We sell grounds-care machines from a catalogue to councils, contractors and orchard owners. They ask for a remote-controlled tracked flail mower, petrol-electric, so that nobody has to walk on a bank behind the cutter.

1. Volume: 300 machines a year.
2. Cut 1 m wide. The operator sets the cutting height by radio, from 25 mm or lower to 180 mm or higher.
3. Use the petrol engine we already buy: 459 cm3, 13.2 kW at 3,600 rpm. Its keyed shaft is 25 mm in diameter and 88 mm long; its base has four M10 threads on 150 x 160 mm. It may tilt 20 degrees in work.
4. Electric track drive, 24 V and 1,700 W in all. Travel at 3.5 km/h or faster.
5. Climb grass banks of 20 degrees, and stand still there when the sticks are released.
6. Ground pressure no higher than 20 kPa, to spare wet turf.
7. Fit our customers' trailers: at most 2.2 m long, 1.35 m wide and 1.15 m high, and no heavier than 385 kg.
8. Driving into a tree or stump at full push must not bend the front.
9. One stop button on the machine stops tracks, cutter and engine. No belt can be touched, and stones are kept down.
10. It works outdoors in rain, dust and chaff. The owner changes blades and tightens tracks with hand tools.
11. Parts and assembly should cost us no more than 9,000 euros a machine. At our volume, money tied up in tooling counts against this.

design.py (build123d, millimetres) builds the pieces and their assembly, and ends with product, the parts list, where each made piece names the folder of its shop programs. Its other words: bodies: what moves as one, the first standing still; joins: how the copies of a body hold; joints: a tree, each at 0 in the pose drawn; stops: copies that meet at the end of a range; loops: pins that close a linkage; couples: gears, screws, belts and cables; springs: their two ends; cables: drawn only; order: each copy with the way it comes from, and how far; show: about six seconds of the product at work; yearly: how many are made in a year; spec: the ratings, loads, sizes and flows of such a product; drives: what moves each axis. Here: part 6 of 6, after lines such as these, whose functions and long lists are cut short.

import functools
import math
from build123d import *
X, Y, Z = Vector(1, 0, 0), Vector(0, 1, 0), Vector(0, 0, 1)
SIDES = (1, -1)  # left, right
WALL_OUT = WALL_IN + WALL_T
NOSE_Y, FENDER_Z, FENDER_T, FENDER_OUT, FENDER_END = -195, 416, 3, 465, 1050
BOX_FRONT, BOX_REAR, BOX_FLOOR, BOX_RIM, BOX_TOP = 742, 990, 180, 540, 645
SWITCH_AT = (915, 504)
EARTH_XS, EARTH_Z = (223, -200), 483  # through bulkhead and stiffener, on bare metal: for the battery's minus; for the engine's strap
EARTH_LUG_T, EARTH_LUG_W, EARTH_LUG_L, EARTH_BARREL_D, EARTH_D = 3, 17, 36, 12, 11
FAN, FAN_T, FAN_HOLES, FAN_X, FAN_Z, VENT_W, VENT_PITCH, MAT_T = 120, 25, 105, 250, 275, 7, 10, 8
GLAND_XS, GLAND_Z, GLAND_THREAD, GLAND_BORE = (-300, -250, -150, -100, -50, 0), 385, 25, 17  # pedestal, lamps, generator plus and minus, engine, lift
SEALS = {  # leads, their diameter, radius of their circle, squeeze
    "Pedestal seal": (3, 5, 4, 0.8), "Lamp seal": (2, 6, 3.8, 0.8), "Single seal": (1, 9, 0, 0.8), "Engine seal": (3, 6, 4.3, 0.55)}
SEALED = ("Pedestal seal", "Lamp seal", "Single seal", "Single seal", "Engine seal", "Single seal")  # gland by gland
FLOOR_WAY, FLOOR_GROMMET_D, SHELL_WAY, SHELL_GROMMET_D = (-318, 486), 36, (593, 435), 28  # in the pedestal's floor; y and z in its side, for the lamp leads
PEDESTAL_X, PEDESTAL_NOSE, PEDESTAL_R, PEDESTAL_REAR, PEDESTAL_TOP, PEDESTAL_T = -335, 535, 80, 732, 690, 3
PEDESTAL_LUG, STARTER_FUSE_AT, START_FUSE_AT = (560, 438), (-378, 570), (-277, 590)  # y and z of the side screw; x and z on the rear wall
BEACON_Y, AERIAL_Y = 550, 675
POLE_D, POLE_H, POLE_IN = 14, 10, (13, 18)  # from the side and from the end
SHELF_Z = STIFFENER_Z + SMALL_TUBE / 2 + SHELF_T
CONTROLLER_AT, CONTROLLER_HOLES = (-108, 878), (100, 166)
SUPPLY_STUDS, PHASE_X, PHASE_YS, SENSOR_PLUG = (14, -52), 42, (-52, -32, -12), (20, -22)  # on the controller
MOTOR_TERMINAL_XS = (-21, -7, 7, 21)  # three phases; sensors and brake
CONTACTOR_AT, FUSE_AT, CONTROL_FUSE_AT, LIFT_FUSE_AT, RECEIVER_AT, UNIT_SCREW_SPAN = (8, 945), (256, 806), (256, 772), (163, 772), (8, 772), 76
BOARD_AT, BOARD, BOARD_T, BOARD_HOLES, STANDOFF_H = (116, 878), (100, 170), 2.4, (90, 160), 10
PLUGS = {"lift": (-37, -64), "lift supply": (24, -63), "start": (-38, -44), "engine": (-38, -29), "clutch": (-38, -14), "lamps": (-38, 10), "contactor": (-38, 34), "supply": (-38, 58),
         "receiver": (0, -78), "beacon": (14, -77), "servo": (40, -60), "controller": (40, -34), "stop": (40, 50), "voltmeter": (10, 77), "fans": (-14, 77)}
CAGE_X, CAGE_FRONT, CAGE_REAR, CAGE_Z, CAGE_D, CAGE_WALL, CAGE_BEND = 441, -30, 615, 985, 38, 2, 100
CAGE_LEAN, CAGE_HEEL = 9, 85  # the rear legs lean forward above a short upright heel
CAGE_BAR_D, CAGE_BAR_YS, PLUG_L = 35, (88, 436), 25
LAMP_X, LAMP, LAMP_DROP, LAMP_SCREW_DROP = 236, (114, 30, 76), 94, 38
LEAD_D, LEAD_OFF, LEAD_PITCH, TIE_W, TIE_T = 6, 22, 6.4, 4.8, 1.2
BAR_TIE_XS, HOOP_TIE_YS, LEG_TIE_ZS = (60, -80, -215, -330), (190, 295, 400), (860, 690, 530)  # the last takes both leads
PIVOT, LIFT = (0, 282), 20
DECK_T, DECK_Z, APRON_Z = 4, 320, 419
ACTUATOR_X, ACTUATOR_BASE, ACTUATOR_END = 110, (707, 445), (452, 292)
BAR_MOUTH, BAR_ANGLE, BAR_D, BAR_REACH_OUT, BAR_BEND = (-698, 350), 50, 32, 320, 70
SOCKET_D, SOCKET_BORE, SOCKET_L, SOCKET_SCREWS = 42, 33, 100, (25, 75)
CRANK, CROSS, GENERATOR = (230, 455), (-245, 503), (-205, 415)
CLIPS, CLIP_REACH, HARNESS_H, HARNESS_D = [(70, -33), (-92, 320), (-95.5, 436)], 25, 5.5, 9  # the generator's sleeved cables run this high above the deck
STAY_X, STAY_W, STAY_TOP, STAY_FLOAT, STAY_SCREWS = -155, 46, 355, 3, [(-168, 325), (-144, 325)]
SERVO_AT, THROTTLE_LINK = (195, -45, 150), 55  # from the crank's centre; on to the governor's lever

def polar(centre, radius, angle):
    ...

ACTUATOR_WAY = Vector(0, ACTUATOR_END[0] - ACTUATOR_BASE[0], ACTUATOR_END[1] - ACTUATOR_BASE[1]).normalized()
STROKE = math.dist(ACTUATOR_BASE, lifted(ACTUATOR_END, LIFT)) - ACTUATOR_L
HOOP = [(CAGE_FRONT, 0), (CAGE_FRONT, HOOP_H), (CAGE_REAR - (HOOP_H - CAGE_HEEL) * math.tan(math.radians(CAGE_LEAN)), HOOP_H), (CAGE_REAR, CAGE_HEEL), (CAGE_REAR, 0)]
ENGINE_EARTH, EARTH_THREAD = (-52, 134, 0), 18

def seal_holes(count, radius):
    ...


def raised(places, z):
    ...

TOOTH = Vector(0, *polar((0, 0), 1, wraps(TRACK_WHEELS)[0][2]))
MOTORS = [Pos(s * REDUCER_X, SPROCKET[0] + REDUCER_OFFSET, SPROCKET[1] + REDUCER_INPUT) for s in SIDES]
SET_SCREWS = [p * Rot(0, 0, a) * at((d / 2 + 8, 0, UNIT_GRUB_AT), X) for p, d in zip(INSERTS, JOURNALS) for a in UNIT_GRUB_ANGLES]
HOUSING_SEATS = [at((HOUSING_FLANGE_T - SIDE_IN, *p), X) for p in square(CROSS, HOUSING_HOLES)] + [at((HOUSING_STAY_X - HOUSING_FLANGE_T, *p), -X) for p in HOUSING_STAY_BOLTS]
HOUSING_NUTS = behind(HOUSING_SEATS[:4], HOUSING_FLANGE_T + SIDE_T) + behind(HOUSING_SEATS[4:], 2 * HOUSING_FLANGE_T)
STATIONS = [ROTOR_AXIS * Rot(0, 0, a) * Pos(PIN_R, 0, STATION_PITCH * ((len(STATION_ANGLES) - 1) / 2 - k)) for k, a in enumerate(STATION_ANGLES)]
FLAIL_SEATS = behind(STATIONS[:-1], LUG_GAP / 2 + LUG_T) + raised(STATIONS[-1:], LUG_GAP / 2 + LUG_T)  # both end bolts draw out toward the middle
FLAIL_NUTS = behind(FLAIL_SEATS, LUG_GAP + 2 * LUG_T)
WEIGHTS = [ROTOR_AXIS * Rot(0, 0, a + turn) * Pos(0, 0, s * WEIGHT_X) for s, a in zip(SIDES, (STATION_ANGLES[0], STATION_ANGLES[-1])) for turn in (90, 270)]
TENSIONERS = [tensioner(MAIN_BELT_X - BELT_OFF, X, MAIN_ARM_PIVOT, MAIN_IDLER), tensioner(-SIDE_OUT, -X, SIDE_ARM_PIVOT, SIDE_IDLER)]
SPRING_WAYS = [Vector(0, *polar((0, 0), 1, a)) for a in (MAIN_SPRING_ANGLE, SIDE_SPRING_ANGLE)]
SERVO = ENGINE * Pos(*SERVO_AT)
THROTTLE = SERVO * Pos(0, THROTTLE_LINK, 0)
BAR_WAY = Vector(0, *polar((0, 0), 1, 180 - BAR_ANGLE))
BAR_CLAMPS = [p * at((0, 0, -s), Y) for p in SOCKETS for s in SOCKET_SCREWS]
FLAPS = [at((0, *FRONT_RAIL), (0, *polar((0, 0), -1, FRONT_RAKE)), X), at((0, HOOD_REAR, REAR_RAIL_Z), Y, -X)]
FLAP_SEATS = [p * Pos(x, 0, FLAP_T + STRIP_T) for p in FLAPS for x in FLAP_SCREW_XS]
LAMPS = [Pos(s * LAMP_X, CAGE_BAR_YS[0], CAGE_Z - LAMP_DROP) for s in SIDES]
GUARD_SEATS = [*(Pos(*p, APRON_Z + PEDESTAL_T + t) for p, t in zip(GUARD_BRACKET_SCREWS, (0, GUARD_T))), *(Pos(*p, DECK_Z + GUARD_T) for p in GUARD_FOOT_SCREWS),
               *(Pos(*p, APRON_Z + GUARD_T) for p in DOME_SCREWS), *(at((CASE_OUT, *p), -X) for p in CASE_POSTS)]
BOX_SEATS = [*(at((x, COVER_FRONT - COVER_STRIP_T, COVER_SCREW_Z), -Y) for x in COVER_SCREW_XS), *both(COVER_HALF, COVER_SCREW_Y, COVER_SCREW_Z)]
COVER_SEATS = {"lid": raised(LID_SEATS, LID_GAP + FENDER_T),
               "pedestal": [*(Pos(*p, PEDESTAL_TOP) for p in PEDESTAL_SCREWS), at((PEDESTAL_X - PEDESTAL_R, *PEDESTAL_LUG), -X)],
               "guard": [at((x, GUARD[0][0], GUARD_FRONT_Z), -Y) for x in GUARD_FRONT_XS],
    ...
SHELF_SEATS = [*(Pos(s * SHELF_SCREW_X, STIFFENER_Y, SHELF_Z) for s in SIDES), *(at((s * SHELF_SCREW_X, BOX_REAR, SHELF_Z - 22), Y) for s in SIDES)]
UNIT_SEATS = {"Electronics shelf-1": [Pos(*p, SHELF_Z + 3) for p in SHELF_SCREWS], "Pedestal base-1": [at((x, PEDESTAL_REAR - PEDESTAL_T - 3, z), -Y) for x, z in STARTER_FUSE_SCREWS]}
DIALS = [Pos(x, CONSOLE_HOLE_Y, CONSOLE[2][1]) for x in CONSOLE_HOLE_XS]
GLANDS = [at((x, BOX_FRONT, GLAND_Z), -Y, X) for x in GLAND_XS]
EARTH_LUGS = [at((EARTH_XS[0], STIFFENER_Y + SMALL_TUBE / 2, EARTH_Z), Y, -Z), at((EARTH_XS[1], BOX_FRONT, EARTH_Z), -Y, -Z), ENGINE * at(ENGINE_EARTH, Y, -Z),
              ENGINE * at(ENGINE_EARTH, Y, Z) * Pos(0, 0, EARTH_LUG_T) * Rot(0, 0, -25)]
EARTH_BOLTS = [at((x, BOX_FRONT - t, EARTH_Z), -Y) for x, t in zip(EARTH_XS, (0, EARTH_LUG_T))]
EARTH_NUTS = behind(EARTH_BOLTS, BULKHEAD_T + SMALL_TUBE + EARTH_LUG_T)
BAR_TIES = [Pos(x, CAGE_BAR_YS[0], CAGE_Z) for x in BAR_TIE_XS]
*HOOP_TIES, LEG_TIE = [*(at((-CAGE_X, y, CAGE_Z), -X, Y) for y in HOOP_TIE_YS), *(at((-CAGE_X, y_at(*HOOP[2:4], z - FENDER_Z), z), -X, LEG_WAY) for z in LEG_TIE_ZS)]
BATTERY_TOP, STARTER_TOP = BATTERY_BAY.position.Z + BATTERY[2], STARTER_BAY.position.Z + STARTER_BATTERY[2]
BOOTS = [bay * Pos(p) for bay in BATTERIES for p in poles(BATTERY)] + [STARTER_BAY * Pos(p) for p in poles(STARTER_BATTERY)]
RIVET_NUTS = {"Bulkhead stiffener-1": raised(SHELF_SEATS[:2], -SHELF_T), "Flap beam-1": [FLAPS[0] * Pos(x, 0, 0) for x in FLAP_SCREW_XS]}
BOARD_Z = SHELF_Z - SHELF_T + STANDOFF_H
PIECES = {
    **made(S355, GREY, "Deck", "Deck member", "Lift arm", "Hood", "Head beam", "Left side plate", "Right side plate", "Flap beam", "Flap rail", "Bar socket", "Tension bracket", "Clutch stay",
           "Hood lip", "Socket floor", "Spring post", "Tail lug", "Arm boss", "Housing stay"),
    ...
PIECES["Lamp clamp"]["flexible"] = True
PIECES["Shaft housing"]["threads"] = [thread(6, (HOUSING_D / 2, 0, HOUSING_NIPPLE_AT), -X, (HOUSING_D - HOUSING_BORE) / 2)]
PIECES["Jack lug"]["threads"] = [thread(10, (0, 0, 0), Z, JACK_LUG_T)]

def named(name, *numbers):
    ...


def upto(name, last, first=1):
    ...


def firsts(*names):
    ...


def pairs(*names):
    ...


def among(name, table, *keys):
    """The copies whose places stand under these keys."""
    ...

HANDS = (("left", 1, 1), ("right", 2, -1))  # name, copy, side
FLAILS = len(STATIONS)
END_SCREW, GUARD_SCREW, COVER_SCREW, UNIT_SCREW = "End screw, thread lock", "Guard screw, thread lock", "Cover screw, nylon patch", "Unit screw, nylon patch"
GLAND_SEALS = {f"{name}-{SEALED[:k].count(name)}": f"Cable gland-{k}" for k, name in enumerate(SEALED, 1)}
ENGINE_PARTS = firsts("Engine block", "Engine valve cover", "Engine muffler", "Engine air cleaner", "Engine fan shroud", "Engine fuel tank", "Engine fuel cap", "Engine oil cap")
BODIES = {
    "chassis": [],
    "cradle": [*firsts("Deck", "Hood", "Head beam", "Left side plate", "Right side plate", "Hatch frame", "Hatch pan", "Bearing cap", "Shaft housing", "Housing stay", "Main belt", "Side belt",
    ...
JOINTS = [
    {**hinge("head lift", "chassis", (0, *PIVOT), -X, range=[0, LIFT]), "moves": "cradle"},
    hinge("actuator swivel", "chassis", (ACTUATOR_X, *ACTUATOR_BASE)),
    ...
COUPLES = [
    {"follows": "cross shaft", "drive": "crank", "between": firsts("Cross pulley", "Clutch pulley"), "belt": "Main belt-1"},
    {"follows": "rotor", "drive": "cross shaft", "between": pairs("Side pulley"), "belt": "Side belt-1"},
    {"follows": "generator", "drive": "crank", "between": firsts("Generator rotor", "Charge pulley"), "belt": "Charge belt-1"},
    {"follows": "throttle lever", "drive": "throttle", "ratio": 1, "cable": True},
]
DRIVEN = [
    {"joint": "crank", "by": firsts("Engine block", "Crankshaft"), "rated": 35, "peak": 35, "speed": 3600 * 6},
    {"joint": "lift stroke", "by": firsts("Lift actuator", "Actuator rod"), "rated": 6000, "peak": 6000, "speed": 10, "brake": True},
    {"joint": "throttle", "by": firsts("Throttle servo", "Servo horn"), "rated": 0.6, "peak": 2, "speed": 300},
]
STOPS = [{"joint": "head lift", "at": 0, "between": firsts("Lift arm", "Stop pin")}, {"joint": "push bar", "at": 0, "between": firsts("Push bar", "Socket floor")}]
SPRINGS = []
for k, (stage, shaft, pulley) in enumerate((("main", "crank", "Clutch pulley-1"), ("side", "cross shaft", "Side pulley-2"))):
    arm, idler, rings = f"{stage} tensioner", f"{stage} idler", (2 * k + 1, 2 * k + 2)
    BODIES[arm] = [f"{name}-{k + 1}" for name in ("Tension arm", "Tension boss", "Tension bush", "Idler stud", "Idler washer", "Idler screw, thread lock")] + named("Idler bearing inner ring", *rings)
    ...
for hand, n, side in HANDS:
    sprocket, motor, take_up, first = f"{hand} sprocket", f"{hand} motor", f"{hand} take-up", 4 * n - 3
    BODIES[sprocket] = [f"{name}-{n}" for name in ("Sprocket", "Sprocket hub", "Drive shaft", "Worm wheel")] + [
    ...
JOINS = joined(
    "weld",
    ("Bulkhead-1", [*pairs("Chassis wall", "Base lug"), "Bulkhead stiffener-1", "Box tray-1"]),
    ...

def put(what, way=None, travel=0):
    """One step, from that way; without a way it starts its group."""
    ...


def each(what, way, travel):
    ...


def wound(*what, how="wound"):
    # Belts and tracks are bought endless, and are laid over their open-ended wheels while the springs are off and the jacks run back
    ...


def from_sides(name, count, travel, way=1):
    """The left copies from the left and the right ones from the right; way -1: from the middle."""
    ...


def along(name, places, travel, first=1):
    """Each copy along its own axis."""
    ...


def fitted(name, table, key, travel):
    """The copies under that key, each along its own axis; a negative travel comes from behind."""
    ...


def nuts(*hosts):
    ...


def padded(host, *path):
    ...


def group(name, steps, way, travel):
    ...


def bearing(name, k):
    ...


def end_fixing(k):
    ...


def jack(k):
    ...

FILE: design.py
def wheel_set(k, out):
    return group(f"wheel {k}", put(f"Wheel axle-{k}") + put(bearing("Wheel bearing", 2 * k - 1), -out, 90) + put(f"Track wheel-{k}", out, 130) + put(bearing("Wheel bearing", 2 * k), out, 90)
                 + put(f"Axle spacer-{2 * k - 1}", -out, 70) + put(f"Axle spacer-{2 * k}", out, 70), out, 60)


def track_drive(hand, n, s):
    """The reducer sits on its spigot and takes the shaft; the bearing then finds its place on the shaft, and is bolted last."""
    out, reducer = X * s, [f"{hand.title()} reducer-1", f"Worm wheel-{n}", f"Worm-{n}"]
    return [{"put": reducer, "path": [[-12 * s, 0, 0], [0, 16, 0], [0, 0, 390]]},
            *group(f"{hand} shaft", put(f"Drive shaft-{n}") + put(named("Drive key", 2 * n - 1, 2 * n), TOOTH, 15), out, 240), *end_fixing(n + 2),
            *put([f"Flange bearing housing-{n + 2}", f"Flange bearing insert-{n + 2}"], out, 175), *put(upto("Reducer washer", 4 * n, 4 * n - 3), out, 10),
            *put(upto("Reducer bolt, thread lock", 4 * n, 4 * n - 3), out, 45), *along("Bearing set screw", SET_SCREWS[2 * n + 2:2 * n + 4], 15, 2 * n + 3), *put(f"Grease nipple-{n + 4}", Z, 10),
            *put([f"Track motor stator-{n}", f"Track motor rotor-{n}"], Z, 220), *put(upto("Motor screw, thread lock", 4 * n, 4 * n - 3), Z, 25),
            {"put": [f"Fan-{n}"], "path": [[0, -6, 0], [-s * FAN_X, 0, 0], [0, 0, 330]]}, *put(upto("Fan screw, nylon patch", 4 * n, 4 * n - 3), Y, 15),
            *group(f"{hand} sprocket", put(f"Sprocket hub-{n}") + put(f"Sprocket-{n}", out, 40), out, 60), *end_fixing(n)]

def track_frame(hand, n, s):
    out, wheels = X * s, range(4 * n - 3, 4 * n + 1)

    def fixings(outer, way):
        washers = named("Axle washer", *range(6 * n - 5 + outer, 6 * n + 1, 2))
        return put([*washers, f"Jack pad-{2 * n - 1 + outer}"], way, 30) + put(named("Axle nut", *(2 * k - 1 + outer for k in wheels)), way, 30)

    return [*jack(2 * n - 1), *(step for k in wheels for step in wheel_set(k, out)), *fixings(0, -out),
            *group(f"{hand} outer plate", put(f"Track plate {hand}-{n}") + put(f"Jack lug-{2 * n}", out, 20) + jack(2 * n), out, 60), *fixings(1, out)]


def flail(k):
    out, blades = Plane(STATIONS[k - 1]).x_dir, put(f"Flail bush-{k}") + put(f"Flail blade-{2 * k - 1}", X, 20) + put(f"Flail blade-{2 * k}", -X, 20)
    return group(f"flail {k}", blades, out, 60) + along("Flail bolt", FLAIL_SEATS[k - 1:k], 52, k) + along("Flail nut", FLAIL_NUTS[k - 1:k], 23, k)


def tensioner_steps(k):
    way = Plane(TENSIONERS[k - 1]).z_dir
    arm = (put(f"Tension arm-{k}") + put(f"Tension boss-{k}", way, 35) + put(f"Idler stud-{k}", way, 35) + put(f"Tension bush-{k}", way, 35) + put(bearing("Idler bearing", 2 * k - 1), way, 55)
           + put(f"Idler pulley-{k}", way, 55) + put(bearing("Idler bearing", 2 * k), way, 20) + put(f"Idler washer-{k}", way, 10) + put(f"Idler screw, thread lock-{k}", way, 20))
    return group(f"tensioner {k}", arm, way, 10) + put(f"Tension pivot screw-{k}", way, 55) + put(f"Tension pivot nut-{k}", -way, 20)


def spring_steps(k):
    way = SPRING_WAYS[k - 1]
    return [{"group": f"eye bolt {k}", "steps": put(f"Eye bolt-{k}") + put(f"Eye bolt nut-{2 * k - 1}", way, 95)}, {"put": [f"@eye bolt {k}"], "path": [list(way * -100), [0, 0, 200]]},
            *put(f"Eye bolt nut-{2 * k}", way, 76), *put(f"Tension spring-{k}", way.cross(X), 30)]


def guard_screws(first, last):
    seats = GUARD_SEATS[first - 1:last]
    return along("Guard washer", seats, 10, first) + along(GUARD_SCREW, seats, 20, first)


CHASSIS_STEPS = [
    *put("Bulkhead-1"), *nuts("Bulkhead-1"), *put("Bulkhead stiffener-1", Y, 20), *put("Box tray-1", Y, 260), *put(pairs("Base lug"), -Y, 20), *from_sides("Chassis wall", 1, 20), *put(pairs("Cross tube"), X, 800),
    *put("Belly plate-1", -Z, 120), *from_sides("Stop doubler", 1, 20, -1), *from_sides("Stop pin", 1, 20, -1), *from_sides("Wall boss", 1, 20, -1),
    *from_sides("Fender gusset", 2, 20), *put(pairs("Fender"), Z, 20), *put("Rear step-1", Y, 20),
    *put("Track plate right-1", X, 20), *put("Track plate left-2", -X, 20), *put("Jack lug-1", -X, 20), *put("Jack lug-3", X, 20), *from_sides("Track bridge", 2, 20),
    *nuts(*pairs("Chassis wall"), "Box tray-1"), *put(pairs("Rivet nut"), Z, 20),
    *put(upto("Cable gland", len(GLANDS)), -Y, 15), *each(upto("Gland nut", len(GLANDS)), Y, 45), *put(list(GLAND_SEALS), -Y, 20)]

ROTOR_STEPS = [
    *put("Rotor tube-1"), *put("Plain stub-1", X, 30), *put("Drive stub-1", -X, 30), *from_sides("Wrap disc", 1, 110),
    *(step for k, p in enumerate(STATIONS, 1) for step in put(named("Flail lug", 2 * k - 1, 2 * k), Plane(p).x_dir, 20)),
    *(step for k, p in enumerate(WEIGHTS, 1) for step in put(f"Balance weight-{k}", Plane(p).x_dir, 20)), *(step for k in range(1, FLAILS + 1) for step in flail(k))]

CROSS_STEPS = [
    *put("Shaft housing-1"), *put("Housing flange-1", -X, 20), *put("Housing flange-2", X, 30),
    *group("shaft and bearing", put("Cross shaft-1") + put(bearing("Cross bearing", 1), -X, 105), -X, 335), *put(bearing("Cross bearing", 2), X, 88), *put("Pulley key-3", Z, 10), *put("Cross pulley-1", X, 70), *end_fixing(7),
    *put("Grease nipple-7", Z, 10)]

ENGINE_STEPS = [
    *put([*ENGINE_PARTS, *firsts("Crankshaft", "Engine throttle lever")]), *put("Crank key-1", Z, 10), *put("Charge pulley-1", -X, 125),
    *put(firsts("Clutch pulley", "Clutch field"), -X, 80), *end_fixing(8),
    *put(firsts("Throttle servo", "Servo horn"), X, 70), *put(pairs("Servo screw, nylon patch"), Z, 15), *each(named("Earth lug", 3, 4), Y, 15), *put("Earth screw, thread lock-1", Y, 25)]

CRADLE_STEPS = [
    *put("Deck-1"), *nuts("Deck-1"), *put(pairs("Deck member"), -Z, 20), *put("Head beam-1", -Z, 20), *from_sides("Lift arm", 1, 20), *from_sides("Arm boss", 1, 20, -1), *put(pairs("Tail lug"), Y, 20),
    *put("Hood-1", -Z, 180), *put("Left side plate-1", X, 20), *put("Right side plate-1", -X, 20), *from_sides("Skid bolt", 3, 10), *from_sides("Bearing bolt", 4, 10),
    *put(firsts("Flap beam", "Flap rail"), -Z, 130), *from_sides("Bar socket", 1, 20), *put("Hood lip-1", -Y, 20), *put(pairs("Socket floor"), -BAR_WAY, 10), *put(firsts("Tension bracket", "Housing stay"), Z, 20),
    *put("Spring post-1", X, 20), *put("Spring post-2", -X, 20), *nuts(*pairs("Bar socket"), "Hood-1"), *fitted("Rivet nut", RIVET_NUTS, "Flap beam-1", 20),
    *from_sides("Pivot bush", 1, 45), *from_sides("Guide pad", 1, 20), *from_sides("Pad screw", 2, 25, -1), *put([*pairs("Cable clip"), "Edge clip-1"], Z, 10), *fitted(COVER_SCREW, COVER_SEATS, "clips", 15),
    *group("rotor", ROTOR_STEPS, -Z, 320),
    *(step for _, n, s in HANDS for step in put([f"Flange bearing housing-{n}", f"Flange bearing insert-{n}"], X * s, 100)),
    *from_sides("Bearing washer", 4, 25), *from_sides("Bearing nut", 4, 25), *along("Bearing set screw", SET_SCREWS[:4], 15), *put(named("Grease nipple", 3, 4), Z, 10), *put("Bearing cap-1", X, 25),
    *(step for hand, n, s in HANDS for step in group(f"{hand} skid", put(f"Skid shoe-{n}") + put(f"Skid plate-{n}", Z, 20), X * s, 30)),
    *from_sides("Skid washer", 3, 25), *from_sides("Skid nut", 3, 25),
    *put(pairs("Rubber flap"), -Z, 100), *along("Flap strip", FLAPS, 10), *along("Flap screw, nylon patch", FLAP_SEATS, 20),
    *group("guard bracket", put("Guard bracket-1") + nuts("Guard bracket-1"), Z, 20), *guard_screws(1, 1),
    *group("cross shaft", CROSS_STEPS, X, 100), *along("Housing washer", HOUSING_SEATS, 10), *along("Housing bolt", HOUSING_SEATS, 40), *along("Housing nut", HOUSING_NUTS, 18),
    *put("Case back-1", -X, 100), *put(upto("Case post", 3), -X, 20),
    *({"put": [screw], "path": [[55, 0, 0], [0, 0, z]]} for screw, z in zip(upto("Post screw, thread lock", 3), (-200, 240, 240))),
    *put("Pulley spacer-1", -X, 90), *put(pairs("Pulley key"), Z, 10), *put(pairs("Side pulley"), -X, 50), *end_fixing(5), *end_fixing(6), *tensioner_steps(1), *tensioner_steps(2),
    *group("generator", put("Generator mount-1") + put(firsts("Generator stator", "Generator rotor"), -X, 160) + put(upto("Generator bolt, thread lock", 3), X, 25), Z, 120),
    *put(upto("Mount washer", 4), Z, 10), *put(upto("Mount screw, thread lock", 4), Z, 25),
    *group("generator cover", put("Generator cover-1") + put("Generator cover end-1", X, 20), Z, 160), *guard_screws(5, 7),
    *group("engine", ENGINE_STEPS, Z, 150), *put(upto("Engine washer", 4), -Z, 10), *put(upto("Engine bolt, thread lock", 4), -Z, 30),
    *wound("Charge belt-1"), {"group": "clutch stay", "steps": put("Clutch stay-1") + put("Stay sleeve-1", Z, 25)}, {"put": ["@clutch stay"], "path": [[-30, 0, 0], [0, 200, 0]]},
    *put(pairs("Stay screw, thread lock"), Z, 20), *wound("Main belt-1", "Side belt-1"), *spring_steps(1), *spring_steps(2),
    {"group": "charge guard", "steps": put("Charge guard-1") + put(firsts("Charge inner side", "Charge outer side"), -Z, 20)},
    {"put": ["@charge guard"], "path": [[0, 0, 114], [0, -440, 0]]}, *guard_screws(2, 2), {"put": among(COVER_SCREW, COVER_SEATS, "charge"), "path": [[0, 0, 280], [-300, 0, 0]]},
    *group("belt guard", put("Belt guard-1") + nuts("Belt guard-1") + put("Guard inner side-1", X, 20) + put("Guard outer side-1", -X, 20), Z, 320), *guard_screws(3, 4),
    *fitted(COVER_SCREW, COVER_SEATS, "guard", 15), *put("Clutch cover-1", Y, 210), *fitted(COVER_SCREW, COVER_SEATS, "clutch", 15),
    *group("belt case", put("Case face-1") + put("Case front-1", X, 20) + put("Case rear-1", X, 20), -X, 110), *guard_screws(8, 10),
    *group("hatch", put("Hatch frame-1") + put("Hatch pan-1", Z, 20), Z, 20), *put(upto("Hatch screw, thread lock", 6), Z, 15)]

SHELF_STEPS = [
    *put("Electronics shelf-1"), *put(upto("Board standoff", 4), -Z, 15), *nuts("Electronics shelf-1"), *put("Slot trim-1", Z, 10),
    *put(firsts("Motor controller", "Main contactor", "Main fuse", "Control fuse", "Lift fuse", "Radio receiver", "Control board"), Z, 20),
    *fitted(UNIT_SCREW, UNIT_SEATS, "Electronics shelf-1", 15), *put(upto("Board screw, nylon patch", 4), Z, 10)]

COVER_STEPS = [
    *put("Box cover-1"), *put("Console-1", Z, 20), *from_sides("Console cheek", 1, 20), *put("Transmitter holder-1", -Y, 30), *put("Vent hood-1", Y, 20), *put("Cover strip-1", -Y, 20),
    *nuts("Box cover-1"), *put("Cover filter-1", -Y, 10), *put("Cover seal-1", -Z, 25), *put(firsts("Voltmeter", "Key switch"), Z, 45), *put(named("Panel nut", 3, 4), -Z, 40)]

PEDESTAL_STEPS = [*put("Pedestal base-1"), *nuts("Pedestal base-1"), *put("Pedestal grommet-1", Z, 10)]
MAST_STEPS = [*put("Pedestal shell-1"), *put("Pedestal top-1", Z, 20), *put(firsts("Beacon base", "Beacon dome"), Z, 25), *put("Aerial-1", Z, 25), *put(pairs("Mast nut"), -Z, 20),
              *put("Shell grommet-1", -Z, 35)]
CAGE_STEPS = [*put("Cage hoop-1"), *put(pairs("Cage bar"), -X, 20), *put("Cage hoop-2", -X, 20), *put(upto("Cage plug", 4), -Z, 30)]

ORDER = [
    *CHASSIS_STEPS, *(step for hand in HANDS for step in track_drive(*hand)),
    *along("Earth lug", EARTH_LUGS[:2], 15), *along("Earth bolt", EARTH_BOLTS, 65), *along("Earth nut", EARTH_NUTS, 20), *group("cradle", CRADLE_STEPS, Z, 320), *put(pairs("Pivot shims"), Z, 160),
    *(step for hand, n, s in HANDS for step in group(f"{hand} pivot pin", put(f"Pivot pin-{n}") + put(f"Pin flag-{n}", X * s, 20), X * s, 75)), *from_sides("Flag screw, thread lock", 2, 25),
    *from_sides("Grease nipple", 1, 10),
    {"put": firsts("Lift actuator", "Actuator rod"), "path": [[0, -33, 73], [90, 0, 0], [0, 0, 200]]},
    *({"put": [pin], "path": [[80, 0, 0], [0, 0, 560]]} for pin in pairs("Clevis pin")), *each(pairs("Clevis clip"), -Y, 20),
    *put("Emergency stop button-1", X, 45), *put("Battery isolator switch-1", -X, 60), *put("Panel nut-1", -X, 38), *put("Panel nut-2", X, 54),
    *padded("Battery pan-1", Z * 380), *each(pairs("Battery"), Z, 380), *put(upto("Terminal boot", 4), Z, 15), *put(pairs("Battery pillar"), Z, 380),
    *padded("Battery strap-1", Z * 230), *put(pairs("Battery screw, nylon patch"), Z, 190),
    *group("battery hatch", put("Battery hatch-1") + put("Hatch filter-1", -Y, 10), Y, 20), *fitted(COVER_SCREW, COVER_SEATS, "hatch", 15),
    *group("shelf", SHELF_STEPS, Z, 70), *along("Shelf screw, thread lock", SHELF_SEATS, 15),
    *group("pedestal", PEDESTAL_STEPS, Z, 20),
    *put(pairs("Pedestal bolt"), Z, 25), *put(pairs("Pedestal nut"), -Z, 20), *padded("Starter battery pan-1", Z * 20, Y * -30, Z * 260), *put("Starter battery-1", Z, 280),
    *put(named("Terminal boot", 5, 6), Z, 15), *put(pairs("Starter battery pillar"), Z, 30), *padded("Starter battery strap-1", Z * 45, Y * -30, Z * 160),
    *put(pairs("Starter battery screw, nylon patch"), Z, 85), *put(firsts("Starter fuse", "Start circuit fuse"), -Y, 15), *fitted(UNIT_SCREW, UNIT_SEATS, "Pedestal base-1", 15),
    *group("mast", MAST_STEPS, Z, 290), *fitted(COVER_SCREW, COVER_SEATS, "pedestal", 15),
    *group("cage", CAGE_STEPS, Z, 30), *each(upto("Cage washer", 4), -Z, 10), *each(upto("Cage bolt, thread lock", 4), -Z, 35), *wound(*pairs("Lamp clamp"), how="opened"),
    *(step for n in (1, 2) for step in put([f"{name}-{n}" for name in ("Work lamp", "Lamp lens", "Lamp stirrup")], Y, 30)), *put(pairs("Lamp screw, thread lock"), -Y, 15),
    *wound(*upto("Bar tie", len(BAR_TIES)), *upto("Hoop tie", len(HOOP_TIES)), "Leg tie-1", how="tied"),
    *group("box cover", COVER_STEPS, Z, 90), *along("Box screw, nylon patch", BOX_SEATS, 20), *put(upto("Lid washer", 4), Z, 10),  # once every lead is plugged in
    *group("service lid", put("Service lid-1") + put("Lid gasket-1", -Z, 10), Z, 10), *fitted(COVER_SCREW, COVER_SEATS, "lid", 15),
    *(step for hand in HANDS for step in track_frame(*hand)), *wound(*pairs("Rubber track")),
    *group("push bar", put("Push bar-1") + [step for k in (2, 1) for step in put(f"Push bar rail-{k}", -BAR_WAY, BAR_REACH_OUT + SOCKET_L)], BAR_WAY, SOCKET_L + 10),
    *(step for k, p in enumerate(BAR_CLAMPS, 1) for step in group(f"bar clamp {k}", put(f"Bar clamp screw-{k}") + put(f"Bar lock nut-{k}", -Plane(p).z_dir, 25), Plane(p).z_dir, 20))]


def cable(d, *corners, finish="black rubber", bend=90):
    """It runs in rounded bends past these corners; one that lies on another body than the chassis begins with that body.
    The chassis corner next to another body's is the belly of a free loop."""
    bodies, spots = [p[0] if isinstance(p[0], str) else "chassis" for p in corners], [Vector(*p[-3:]) for p in corners]
    runs = [b - a for a, b in zip(spots, spots[1:])]
    ways, room = [run.normalized() for run in runs], [run.length * (0.96 if k in (0, len(runs) - 1) else 0.48) for k, run in enumerate(runs)]
    through = [(bodies[0], spots[0], ways[0])]
    for k in range(1, len(runs)):
        reach = min(room[k - 1], room[k], bend)
        if bodies[k] == "chassis" and bodies[k - 1] != bodies[k + 1]:
            through.append((bodies[k], spots[k], (ways[k - 1] + ways[k]).normalized()))
        else:
            through += [(bodies[k], spots[k] + way * (s * reach), way) for s, way in ((-1, ways[k - 1]), (1, ways[k])) if bodies[k + s] == bodies[k]]
    through.append((bodies[-1], spots[-1], ways[-1]))
    spaced = [t for t, before in zip(through, [None, *through]) if before is None or t is through[-1] or min((t[1] - before[1]).length, (t[1] - spots[-1]).length) > 5]
    return {"d": d, "finish": finish, "through": [[body, list(p), list(way)] for body, p, way in spaced]}


def plug(name, dx=0):
    return BOARD_AT[0] + PLUGS[name][0] + dx, BOARD_AT[1] + PLUGS[name][1], BOARD_Z + BOARD_T


def above(point, z):
    return point[0], point[1], z


def over(point, z, terminal):
    """Up from a point to that height, across, and down onto a terminal."""
    return [above(point, z), above(terminal, z), terminal]


def arch(a, z, b):
    return [a, *over(a, z, b)]


def gland(k, hole=0, inside=56):
    """Straight through one hole of a gland's seal."""
    count, _, radius, _ = SEALS[SEALED[k]]
    dx, dz = seal_holes(count, radius)[hole]
    return [(GLAND_XS[k] + dx, y, GLAND_Z + dz) for y in (BOX_FRONT - 85, BOX_FRONT, BOX_FRONT + inside)]


def by_slot(way, lane, z, terminal):
    """On from a gland, up through the shelf's slot at the lane, and over to a terminal."""
    return [*way, above(lane, way[-1][2] + 8), *over(lane, z, terminal)]


def by_gap(way, z, terminal):
    """On from a gland, up beside the shelf, and over to a terminal."""
    return [*way, *over(way[-1], z, terminal)]


def down_floor(k, z, low):
    """Down through the grommet in the pedestal's floor."""
    spot = polar(FLOOR_WAY, 9 * (k < 6), 60 * k)
    return [above(spot, z), above(spot, FENDER_Z), above(spot, low)]


def along_cage():
    """Behind the front bar, and under the right hoop to its rear leg."""
    top = HOOP[2][0] - LEAD_OFF * math.tan(math.radians(45 - CAGE_LEAN / 2))
    return [*((x, CAGE_BAR_YS[0] + LEAD_OFF, CAGE_Z) for x in (110, 30, -290, -375)), (-CAGE_X, CAGE_BAR_YS[0] + 36, CAGE_Z - LEAD_OFF - 2),
            *((-CAGE_X, y, CAGE_Z - LEAD_OFF) for y in (HOOP_TIE_YS[0] - 15, top))]


def through_pedestal(k):
    """From the heel of the cage's leg, in at the side and down through the floor."""
    x, y, z = k * LEAD_PITCH - CAGE_X, SHELL_WAY[0], SHELL_WAY[1] + (k - 0.5) * LEAD_PITCH
    return [(x, y, FENDER_Z + CAGE_HEEL - 2), (x, y, z), (-388, y, z), (-388, 488 + 4 * k, z + 18), *down_floor(4 - k, z + 18, 328 + 8 * k)[::2]]


def from_lug(k, run):
    """Out of an earth lug's barrel."""
    return [tuple((EARTH_LUGS[k] * Pos(EARTH_LUG_L + s, 0, EARTH_BARREL_D / 2 + 0.5)).position) for s in (0, run)]


def along_deck(dx):
    """From the generator through the three clips, and over the deck's lip."""
    (front, _), (rear, _), skew, z = *CLIPS[:2], 0.6 * dx, DECK_Z + HARNESS_H
    return on_cradle((front + dx, -144, 380), (front + dx, -66, z), (front + dx, 10 + skew, z), (rear + dx, 100 + skew, z), (rear + dx, 400, z), (rear + dx, 495, z))


def on_cradle(*points):
    return [("cradle", *p) for p in points]


RED = "#b3161c rubber"
POLES = [tuple(p.position) for p in raised(BOOTS, POLE_H)]  # left rear, left front (plus), right front (minus), right rear; the starter battery's plus and minus
STARTER_POLES = POLES[4:]
FUSE_IN, FUSE_OUT = ((FUSE_AT[0] + x, FUSE_AT[1], SHELF_Z + 34) for x in (-20, 20))
CONTROL_IN, CONTROL_OUT, LIFT_IN, LIFT_OUT = ((x + dx, y, SHELF_Z + 34) for x, y in (CONTROL_FUSE_AT, LIFT_FUSE_AT) for dx in (-20, 20))
STARTER_FUSE_IN, STARTER_FUSE_OUT, START_IN, START_OUT = ((x, PEDESTAL_REAR - PEDESTAL_T - 34, z + dz) for x, z in (STARTER_FUSE_AT, START_FUSE_AT) for dz in (-20, 20))
CONTACTOR_OUT, CONTACTOR_IN = ((CONTACTOR_AT[0] + x, CONTACTOR_AT[1], SHELF_Z + 68) for x in (-14, 14))
PLUS, MINUS = ((CONTROLLER_AT[0] + s * SUPPLY_STUDS[0], CONTROLLER_AT[1] + SUPPLY_STUDS[1], SHELF_Z + 56) for s in SIDES)
MOTOR_OUTPUTS = [[*((CONTROLLER_AT[0] + s * PHASE_X, CONTROLLER_AT[1] + y, SHELF_Z + 56) for y in PHASE_YS), (CONTROLLER_AT[0] + s * SENSOR_PLUG[0], CONTROLLER_AT[1] + SENSOR_PLUG[1], SHELF_Z + 46)]
                 for s in SIDES]
ISOLATOR_CHARGE, ISOLATOR_IN, ISOLATOR_OUT, STOP_CONTACTS = ((x, SWITCH_AT[0], SWITCH_AT[1] + 11) for x in (50 - WALL_OUT, 35 - WALL_OUT, 19 - WALL_OUT, WALL_OUT - 32))
MOTOR_PLUGS = [[tuple((p * Pos(s * x, -59, 168)).position) for x in MOTOR_TERMINAL_XS] for p, s in zip(MOTORS, SIDES)]
METER_PINS, KEY_PINS = (tuple((p * Pos(0, 0, -36)).position) for p in DIALS)
LAMP_OUTLETS = [tuple((p * Pos(-s * 46, LAMP[1] / 2, 10)).position) for p, s in zip(LAMPS, SIDES)]
SOLENOID = (25, CRANK[0] + 150, CRANK[1] + 72)

# Supply rails:
#   24 V, 125 A: two 12 V 20 Ah batteries in series, main fuse, isolator switch, on 35 mm2; the generator feeds 28 V 70 A on sleeved 16 mm2 to the isolator's second output,
#     so that the isolator stops everything and leaves no lead outside the box live.
#   24 V drive, 2 x 120 A peak: through the main contactor to the motor controller. Its coil current runs through the emergency stop button.
#   24 V lift, 12 A at most: from behind the main contactor through a 15 A fuse to plug "lift supply", so that the stop button cuts it.
#   24 V control, 7 A: through a 20 A fuse and the key switch to the board, which fuses lamps and beacon with 3 A, and the stop loop with its clutch and coils with 5 A.
#     5 V, 2 A: the board's converter, for the processor, receiver and servo.
#   12 V, 150 A for seconds: the starter battery, through its slow fuse; the engine's own coil charges it. 12 V, 10 A: through the start circuit's fuse to plug "start".
#   Earth: 35 mm2 from the controller's minus stud to the bulkhead, and from there past the greased pivot to the engine, so that a short to the frame clears the main fuse.
# Drivers and inputs:
#   Track motors: the motor controller, on three 16 mm2 phase leads each, and a cable of its own for brake, Hall sensors and encoder; commands and replies on plug "controller".
#   Lift actuator and its potentiometer: a MOSFET bridge that ramps and limits the current, and an analogue input, plug "lift". Throttle servo: plug "servo".
#   Clutch: a MOSFET in each leg, and an input that tries each of them before the engine may start, plug "clutch".
#   Starter solenoid, ignition earth and speed sensor: two relays and an input, plug "engine"; the ignition is earthed whenever the stop loop is open.
#   Lamps, beacon and contactor coil: a MOSFET each, on the plugs of those names. Stop button: plug "stop". Receiver: plug "receiver", and a coaxial lead to the aerial.
#   Tilt sensor: on the board itself; with the lift's potentiometer it gives the engine's tilt.
#   Fans: plug "fans", on whenever the key is. No two plugs are of one kind and size.
# No lead passes through the box cover. Those of the console, the beacon and the aerial have loops, so that cover and shell lift far enough to unplug them.
CABLES = [
    cable(11, *arch(POLES[0], BATTERY_TOP + 70, POLES[3])),
    cable(11, POLES[1], above(POLES[1], 410), (42, 812, 470), *over((42, 812), 596, FUSE_IN), finish=RED),
    cable(11, *arch(FUSE_OUT, 634, ISOLATOR_IN), finish=RED),
    cable(11, *arch(ISOLATOR_OUT, 622, CONTACTOR_IN), finish=RED),
    cable(11, *arch(CONTACTOR_OUT, 622, PLUS), finish=RED),
    cable(11, POLES[2], above(POLES[2], 410), (-26, 812, 470), *over((-26, 812), 608, MINUS)),
    *(cable(d, *arch(a, z, b)) for outputs, plugs in zip(MOTOR_OUTPUTS, MOTOR_PLUGS) for a, b, d, z in zip(outputs, plugs, (8, 8, 8, 6), (602, 611, 620, 593))),
    cable(HARNESS_D, *along_deck(-4.6), (GLAND_XS[2], 585, 215), *gland(2, 0, 86), *by_gap([(-322, 828, GLAND_Z)], 575, ISOLATOR_CHARGE)),
    cable(HARNESS_D, *along_deck(4.6), (GLAND_XS[3], 585, 215), *by_slot(gland(3, 0, 90), (-26, 832), 599, (MINUS[0], MINUS[1] + 7, MINUS[2]))),
    cable(EARTH_D, *from_lug(0, 52), (90, 792, 405), (-6, 800, 420), (-6, 812, 490), *over((-6, 812), 624, (MINUS[0] - 7, MINUS[1] + 2, MINUS[2]))),
    cable(EARTH_D, *on_cradle(*from_lug(2, 50), (ENGINE_EARTH[0], 480, 369)), (EARTH_XS[1] + 10, 600, 280), *from_lug(1, 90)[::-1]),
    cable(6.5, (PLUS[0], PLUS[1] - 7, PLUS[2]), (PLUS[0], PLUS[1] - 7, 596), *over((-60, 774), 604, LIFT_IN), finish=RED),
    cable(4, *arch(LIFT_OUT, 572, plug("lift supply", 2)), finish=RED),
    cable(4, plug("lift supply", -2), above(plug("lift supply", -2), 566), (70, 786, 566), (-60, 786, 595), (MINUS[0] - 8, MINUS[1] - 8, 595), (MINUS[0] - 8, MINUS[1] - 8, MINUS[2])),
    cable(6.5, *arch(CONTACTOR_IN, 612, CONTROL_IN), finish=RED),
    *(cable(4, plug("fans", 3 * s), above(plug("fans", 3 * s), 548), (plug("fans", 3 * s)[0], 978, 548), (s * 200, 978, 548), (s * 200, 978, FAN_Z + FAN / 2)) for s in SIDES),
    cable(3, STARTER_FUSE_OUT, (STARTER_FUSE_OUT[0] + 10, 675, STARTER_FUSE_OUT[2]), (START_IN[0], 675, START_IN[2]), START_IN, finish=RED),
    cable(5, START_OUT, (START_OUT[0], 560, START_OUT[2]), *down_floor(1, START_OUT[2], 375), *by_gap(gland(0, 2, 54), 577, plug("start")), finish=RED),
    cable(4, CONTROL_OUT, above(CONTROL_OUT, 575), (-40, 896, 605), (-40, 896, 680), (KEY_PINS[0] - 5, KEY_PINS[1], 680), (KEY_PINS[0] - 5, *KEY_PINS[1:]), finish=RED),
    cable(4, (KEY_PINS[0] + 5, *KEY_PINS[1:]), (KEY_PINS[0] + 5, KEY_PINS[1], 668), (-90, 935, 668), (-90, 957, 636), above(plug("supply", 2), 636), plug("supply", 2), finish=RED),
    cable(4, *arch(plug("supply", -2), 637, (MINUS[0], MINUS[1] - 7, MINUS[2]))),
    cable(4, METER_PINS, above(METER_PINS, 690), (95, 945, 690), (95, 958, 655), (10, 952, 660), (10, 972, 600), above(plug("voltmeter"), 600), plug("voltmeter")),
    cable(6, *arch(STOP_CONTACTS, 606, plug("stop"))),
    cable(5, plug("contactor"), above(plug("contactor"), SHELF_Z + 44), (CONTACTOR_AT[0] + 21, CONTACTOR_AT[1] - 17, SHELF_Z + 44)),
    cable(5, *arch(plug("controller"), 590, (CONTROLLER_AT[0], CONTROLLER_AT[1] + SENSOR_PLUG[1], SHELF_Z + 46))),
    cable(4, *arch((RECEIVER_AT[0] + 18, RECEIVER_AT[1], SHELF_Z + 18), 556, plug("receiver"))),
    cable(5, (PEDESTAL_X, AERIAL_Y, PEDESTAL_TOP - 18), (PEDESTAL_X, AERIAL_Y, 650), (-392, 650, 650), (-392, 560, 650), *down_floor(2, 650, 380),
          *by_gap(gland(0, 0, 60), 585, (RECEIVER_AT[0] - 18, RECEIVER_AT[1], SHELF_Z + 18))),
    cable(5, (PEDESTAL_X, BEACON_Y + 30, PEDESTAL_TOP), (PEDESTAL_X, BEACON_Y + 30, 630), (PEDESTAL_X, 665, 630), (-292, 665, 630), *down_floor(6, 630, 365),
          *by_gap(gland(0, 1, 66), 593, plug("beacon"))),
    cable(7, STARTER_POLES[0], above(STARTER_POLES[0], 566), (-335, 630, 566), (STARTER_FUSE_IN[0], 660, STARTER_FUSE_IN[2]), STARTER_FUSE_IN, finish=RED),
    cable(7, STARTER_FUSE_OUT, (STARTER_FUSE_OUT[0], 560, STARTER_FUSE_OUT[2]), *down_floor(5, STARTER_FUSE_OUT[2], 355), (-190, 500, 355),
          *on_cradle((-110, 470, 450), (-60, SOLENOID[1] + 40, SOLENOID[2]), (SOLENOID[0], SOLENOID[1] + 8, SOLENOID[2])), finish=RED),
    cable(7, STARTER_POLES[1], above(STARTER_POLES[1], 566), *down_floor(0, 566, 368), (-210, 520, 372), *on_cradle((-135, 440, 550), *from_lug(3, 60)[::-1])),
    cable(6, *on_cradle((SOLENOID[0], SOLENOID[1] - 4, SOLENOID[2] + 10), (-30, SOLENOID[1] - 4, SOLENOID[2] + 10), (-40, 450, 500)), (-50, 560, 350),
          *by_slot(gland(4, 0), (8, 834), 566, plug("engine"))),
    cable(6, *on_cradle((STAY_X, CRANK[0] + 70, CRANK[1]), (STAY_X, 324, CRANK[1]), (-106, 324, 342), *((-104.5, y, DECK_Z + HARNESS_H) for y in (405, 545))), (-60, 600, 240),
          *by_slot(gland(4, 1, 66), (20, 847), 558, plug("clutch"))),
    cable(6, *on_cradle((SERVO_AT[0] - 24, CRANK[0] + SERVO_AT[1] + 20, CRANK[1] + SERVO_AT[2]), (SERVO_AT[0] - 24, 330, CRANK[1] + SERVO_AT[2]), (130, 440, 560), (20, 470, 480)), (-30, 570, 350),
          *by_slot(gland(4, 2, 62), (40, 842), 584, plug("servo"))),
    cable(9, *(("actuator swivel", ACTUATOR_X - dx, *list(Vector(0, *ACTUATOR_BASE) + ACTUATOR_WAY * 53)[1:]) for dx in (30, 58)), (50, 600, 400), (58, 530, GLAND_Z), (GLAND_XS[5], 530, GLAND_Z),
          *by_slot(gland(5, 0, 40), (22, 828), 556, plug("lift"))),
    cable(LEAD_D, LAMP_OUTLETS[0], (190, 135, 901), (165, 150, 835), (110, 130, 835), *along_cage(), *through_pedestal(0),
          *by_slot([*gland(1, 1, 78), (-150, 846, 440)], (-8, 848), 581, plug("lamps", -3)), bend=67),
    cable(LEAD_D, LAMP_OUTLETS[1], (-190, 135, 895), (-270, 260, 755), (-310, 340, 675), (LEAD_PITCH - CAGE_X, 470, 545), (LEAD_PITCH - CAGE_X, 578, 595), *through_pedestal(1),
          *by_slot([*gland(1, 0, 70), (-150, 838, 430)], (2, 848), 574, plug("lamps", 3)), bend=67),
    cable(2, ("throttle", *(SERVO * Pos(21, 0, 24)).position), ("throttle lever", *(THROTTLE * Pos(21, 0, 24)).position), finish="steel"),  # push-pull wire
]

product = {
    "name": "Remote-controlled tracked flail mower robot",
    "yearly": 300,
    "pieces": PIECES,
    "bodies": BODIES,
    "joins": JOINS,
    "joints": JOINTS,
    "stops": STOPS,
    # The rod's pin bears on the end of the tail lugs' slot; over a bump the head rides up 3 degrees along it
    "loops": [{"between": ["lift stroke", "cradle"], "at": [ACTUATOR_X, *ACTUATOR_END], "axis": list(X)}],
    "couples": COUPLES,
    "springs": SPRINGS,
    "drives": DRIVEN,
    "cables": CABLES,
    "order": ORDER,
    "show": [{"move": {"throttle": 25, "crank": 720}, "seconds": 1},
             {"light": True, "move": {"crank": 2880, "left sprocket": 360, "right sprocket": 360}, "seconds": 2, "steady": True},
             {"move": {"crank": 3600, "lift stroke": STROKE}, "seconds": 1.5},
             {"move": {"crank": 4320, "left sprocket": 540, "right sprocket": 180}, "seconds": 1, "steady": True},
             {"move": {"crank": 5040, "lift stroke": 0, "throttle": 0}, "seconds": 1.5}],
    "spec": {"grams": 385000, "size": [None, 1170, 1000], "volts": 24, "watts": 1700, "use": "vehicle, outdoor", "rpm": 3600,
             "work": [{"drive": "lift stroke", "by": "motor", "out": "head lift", "travel": LIFT, "rated": 6000}]},
}
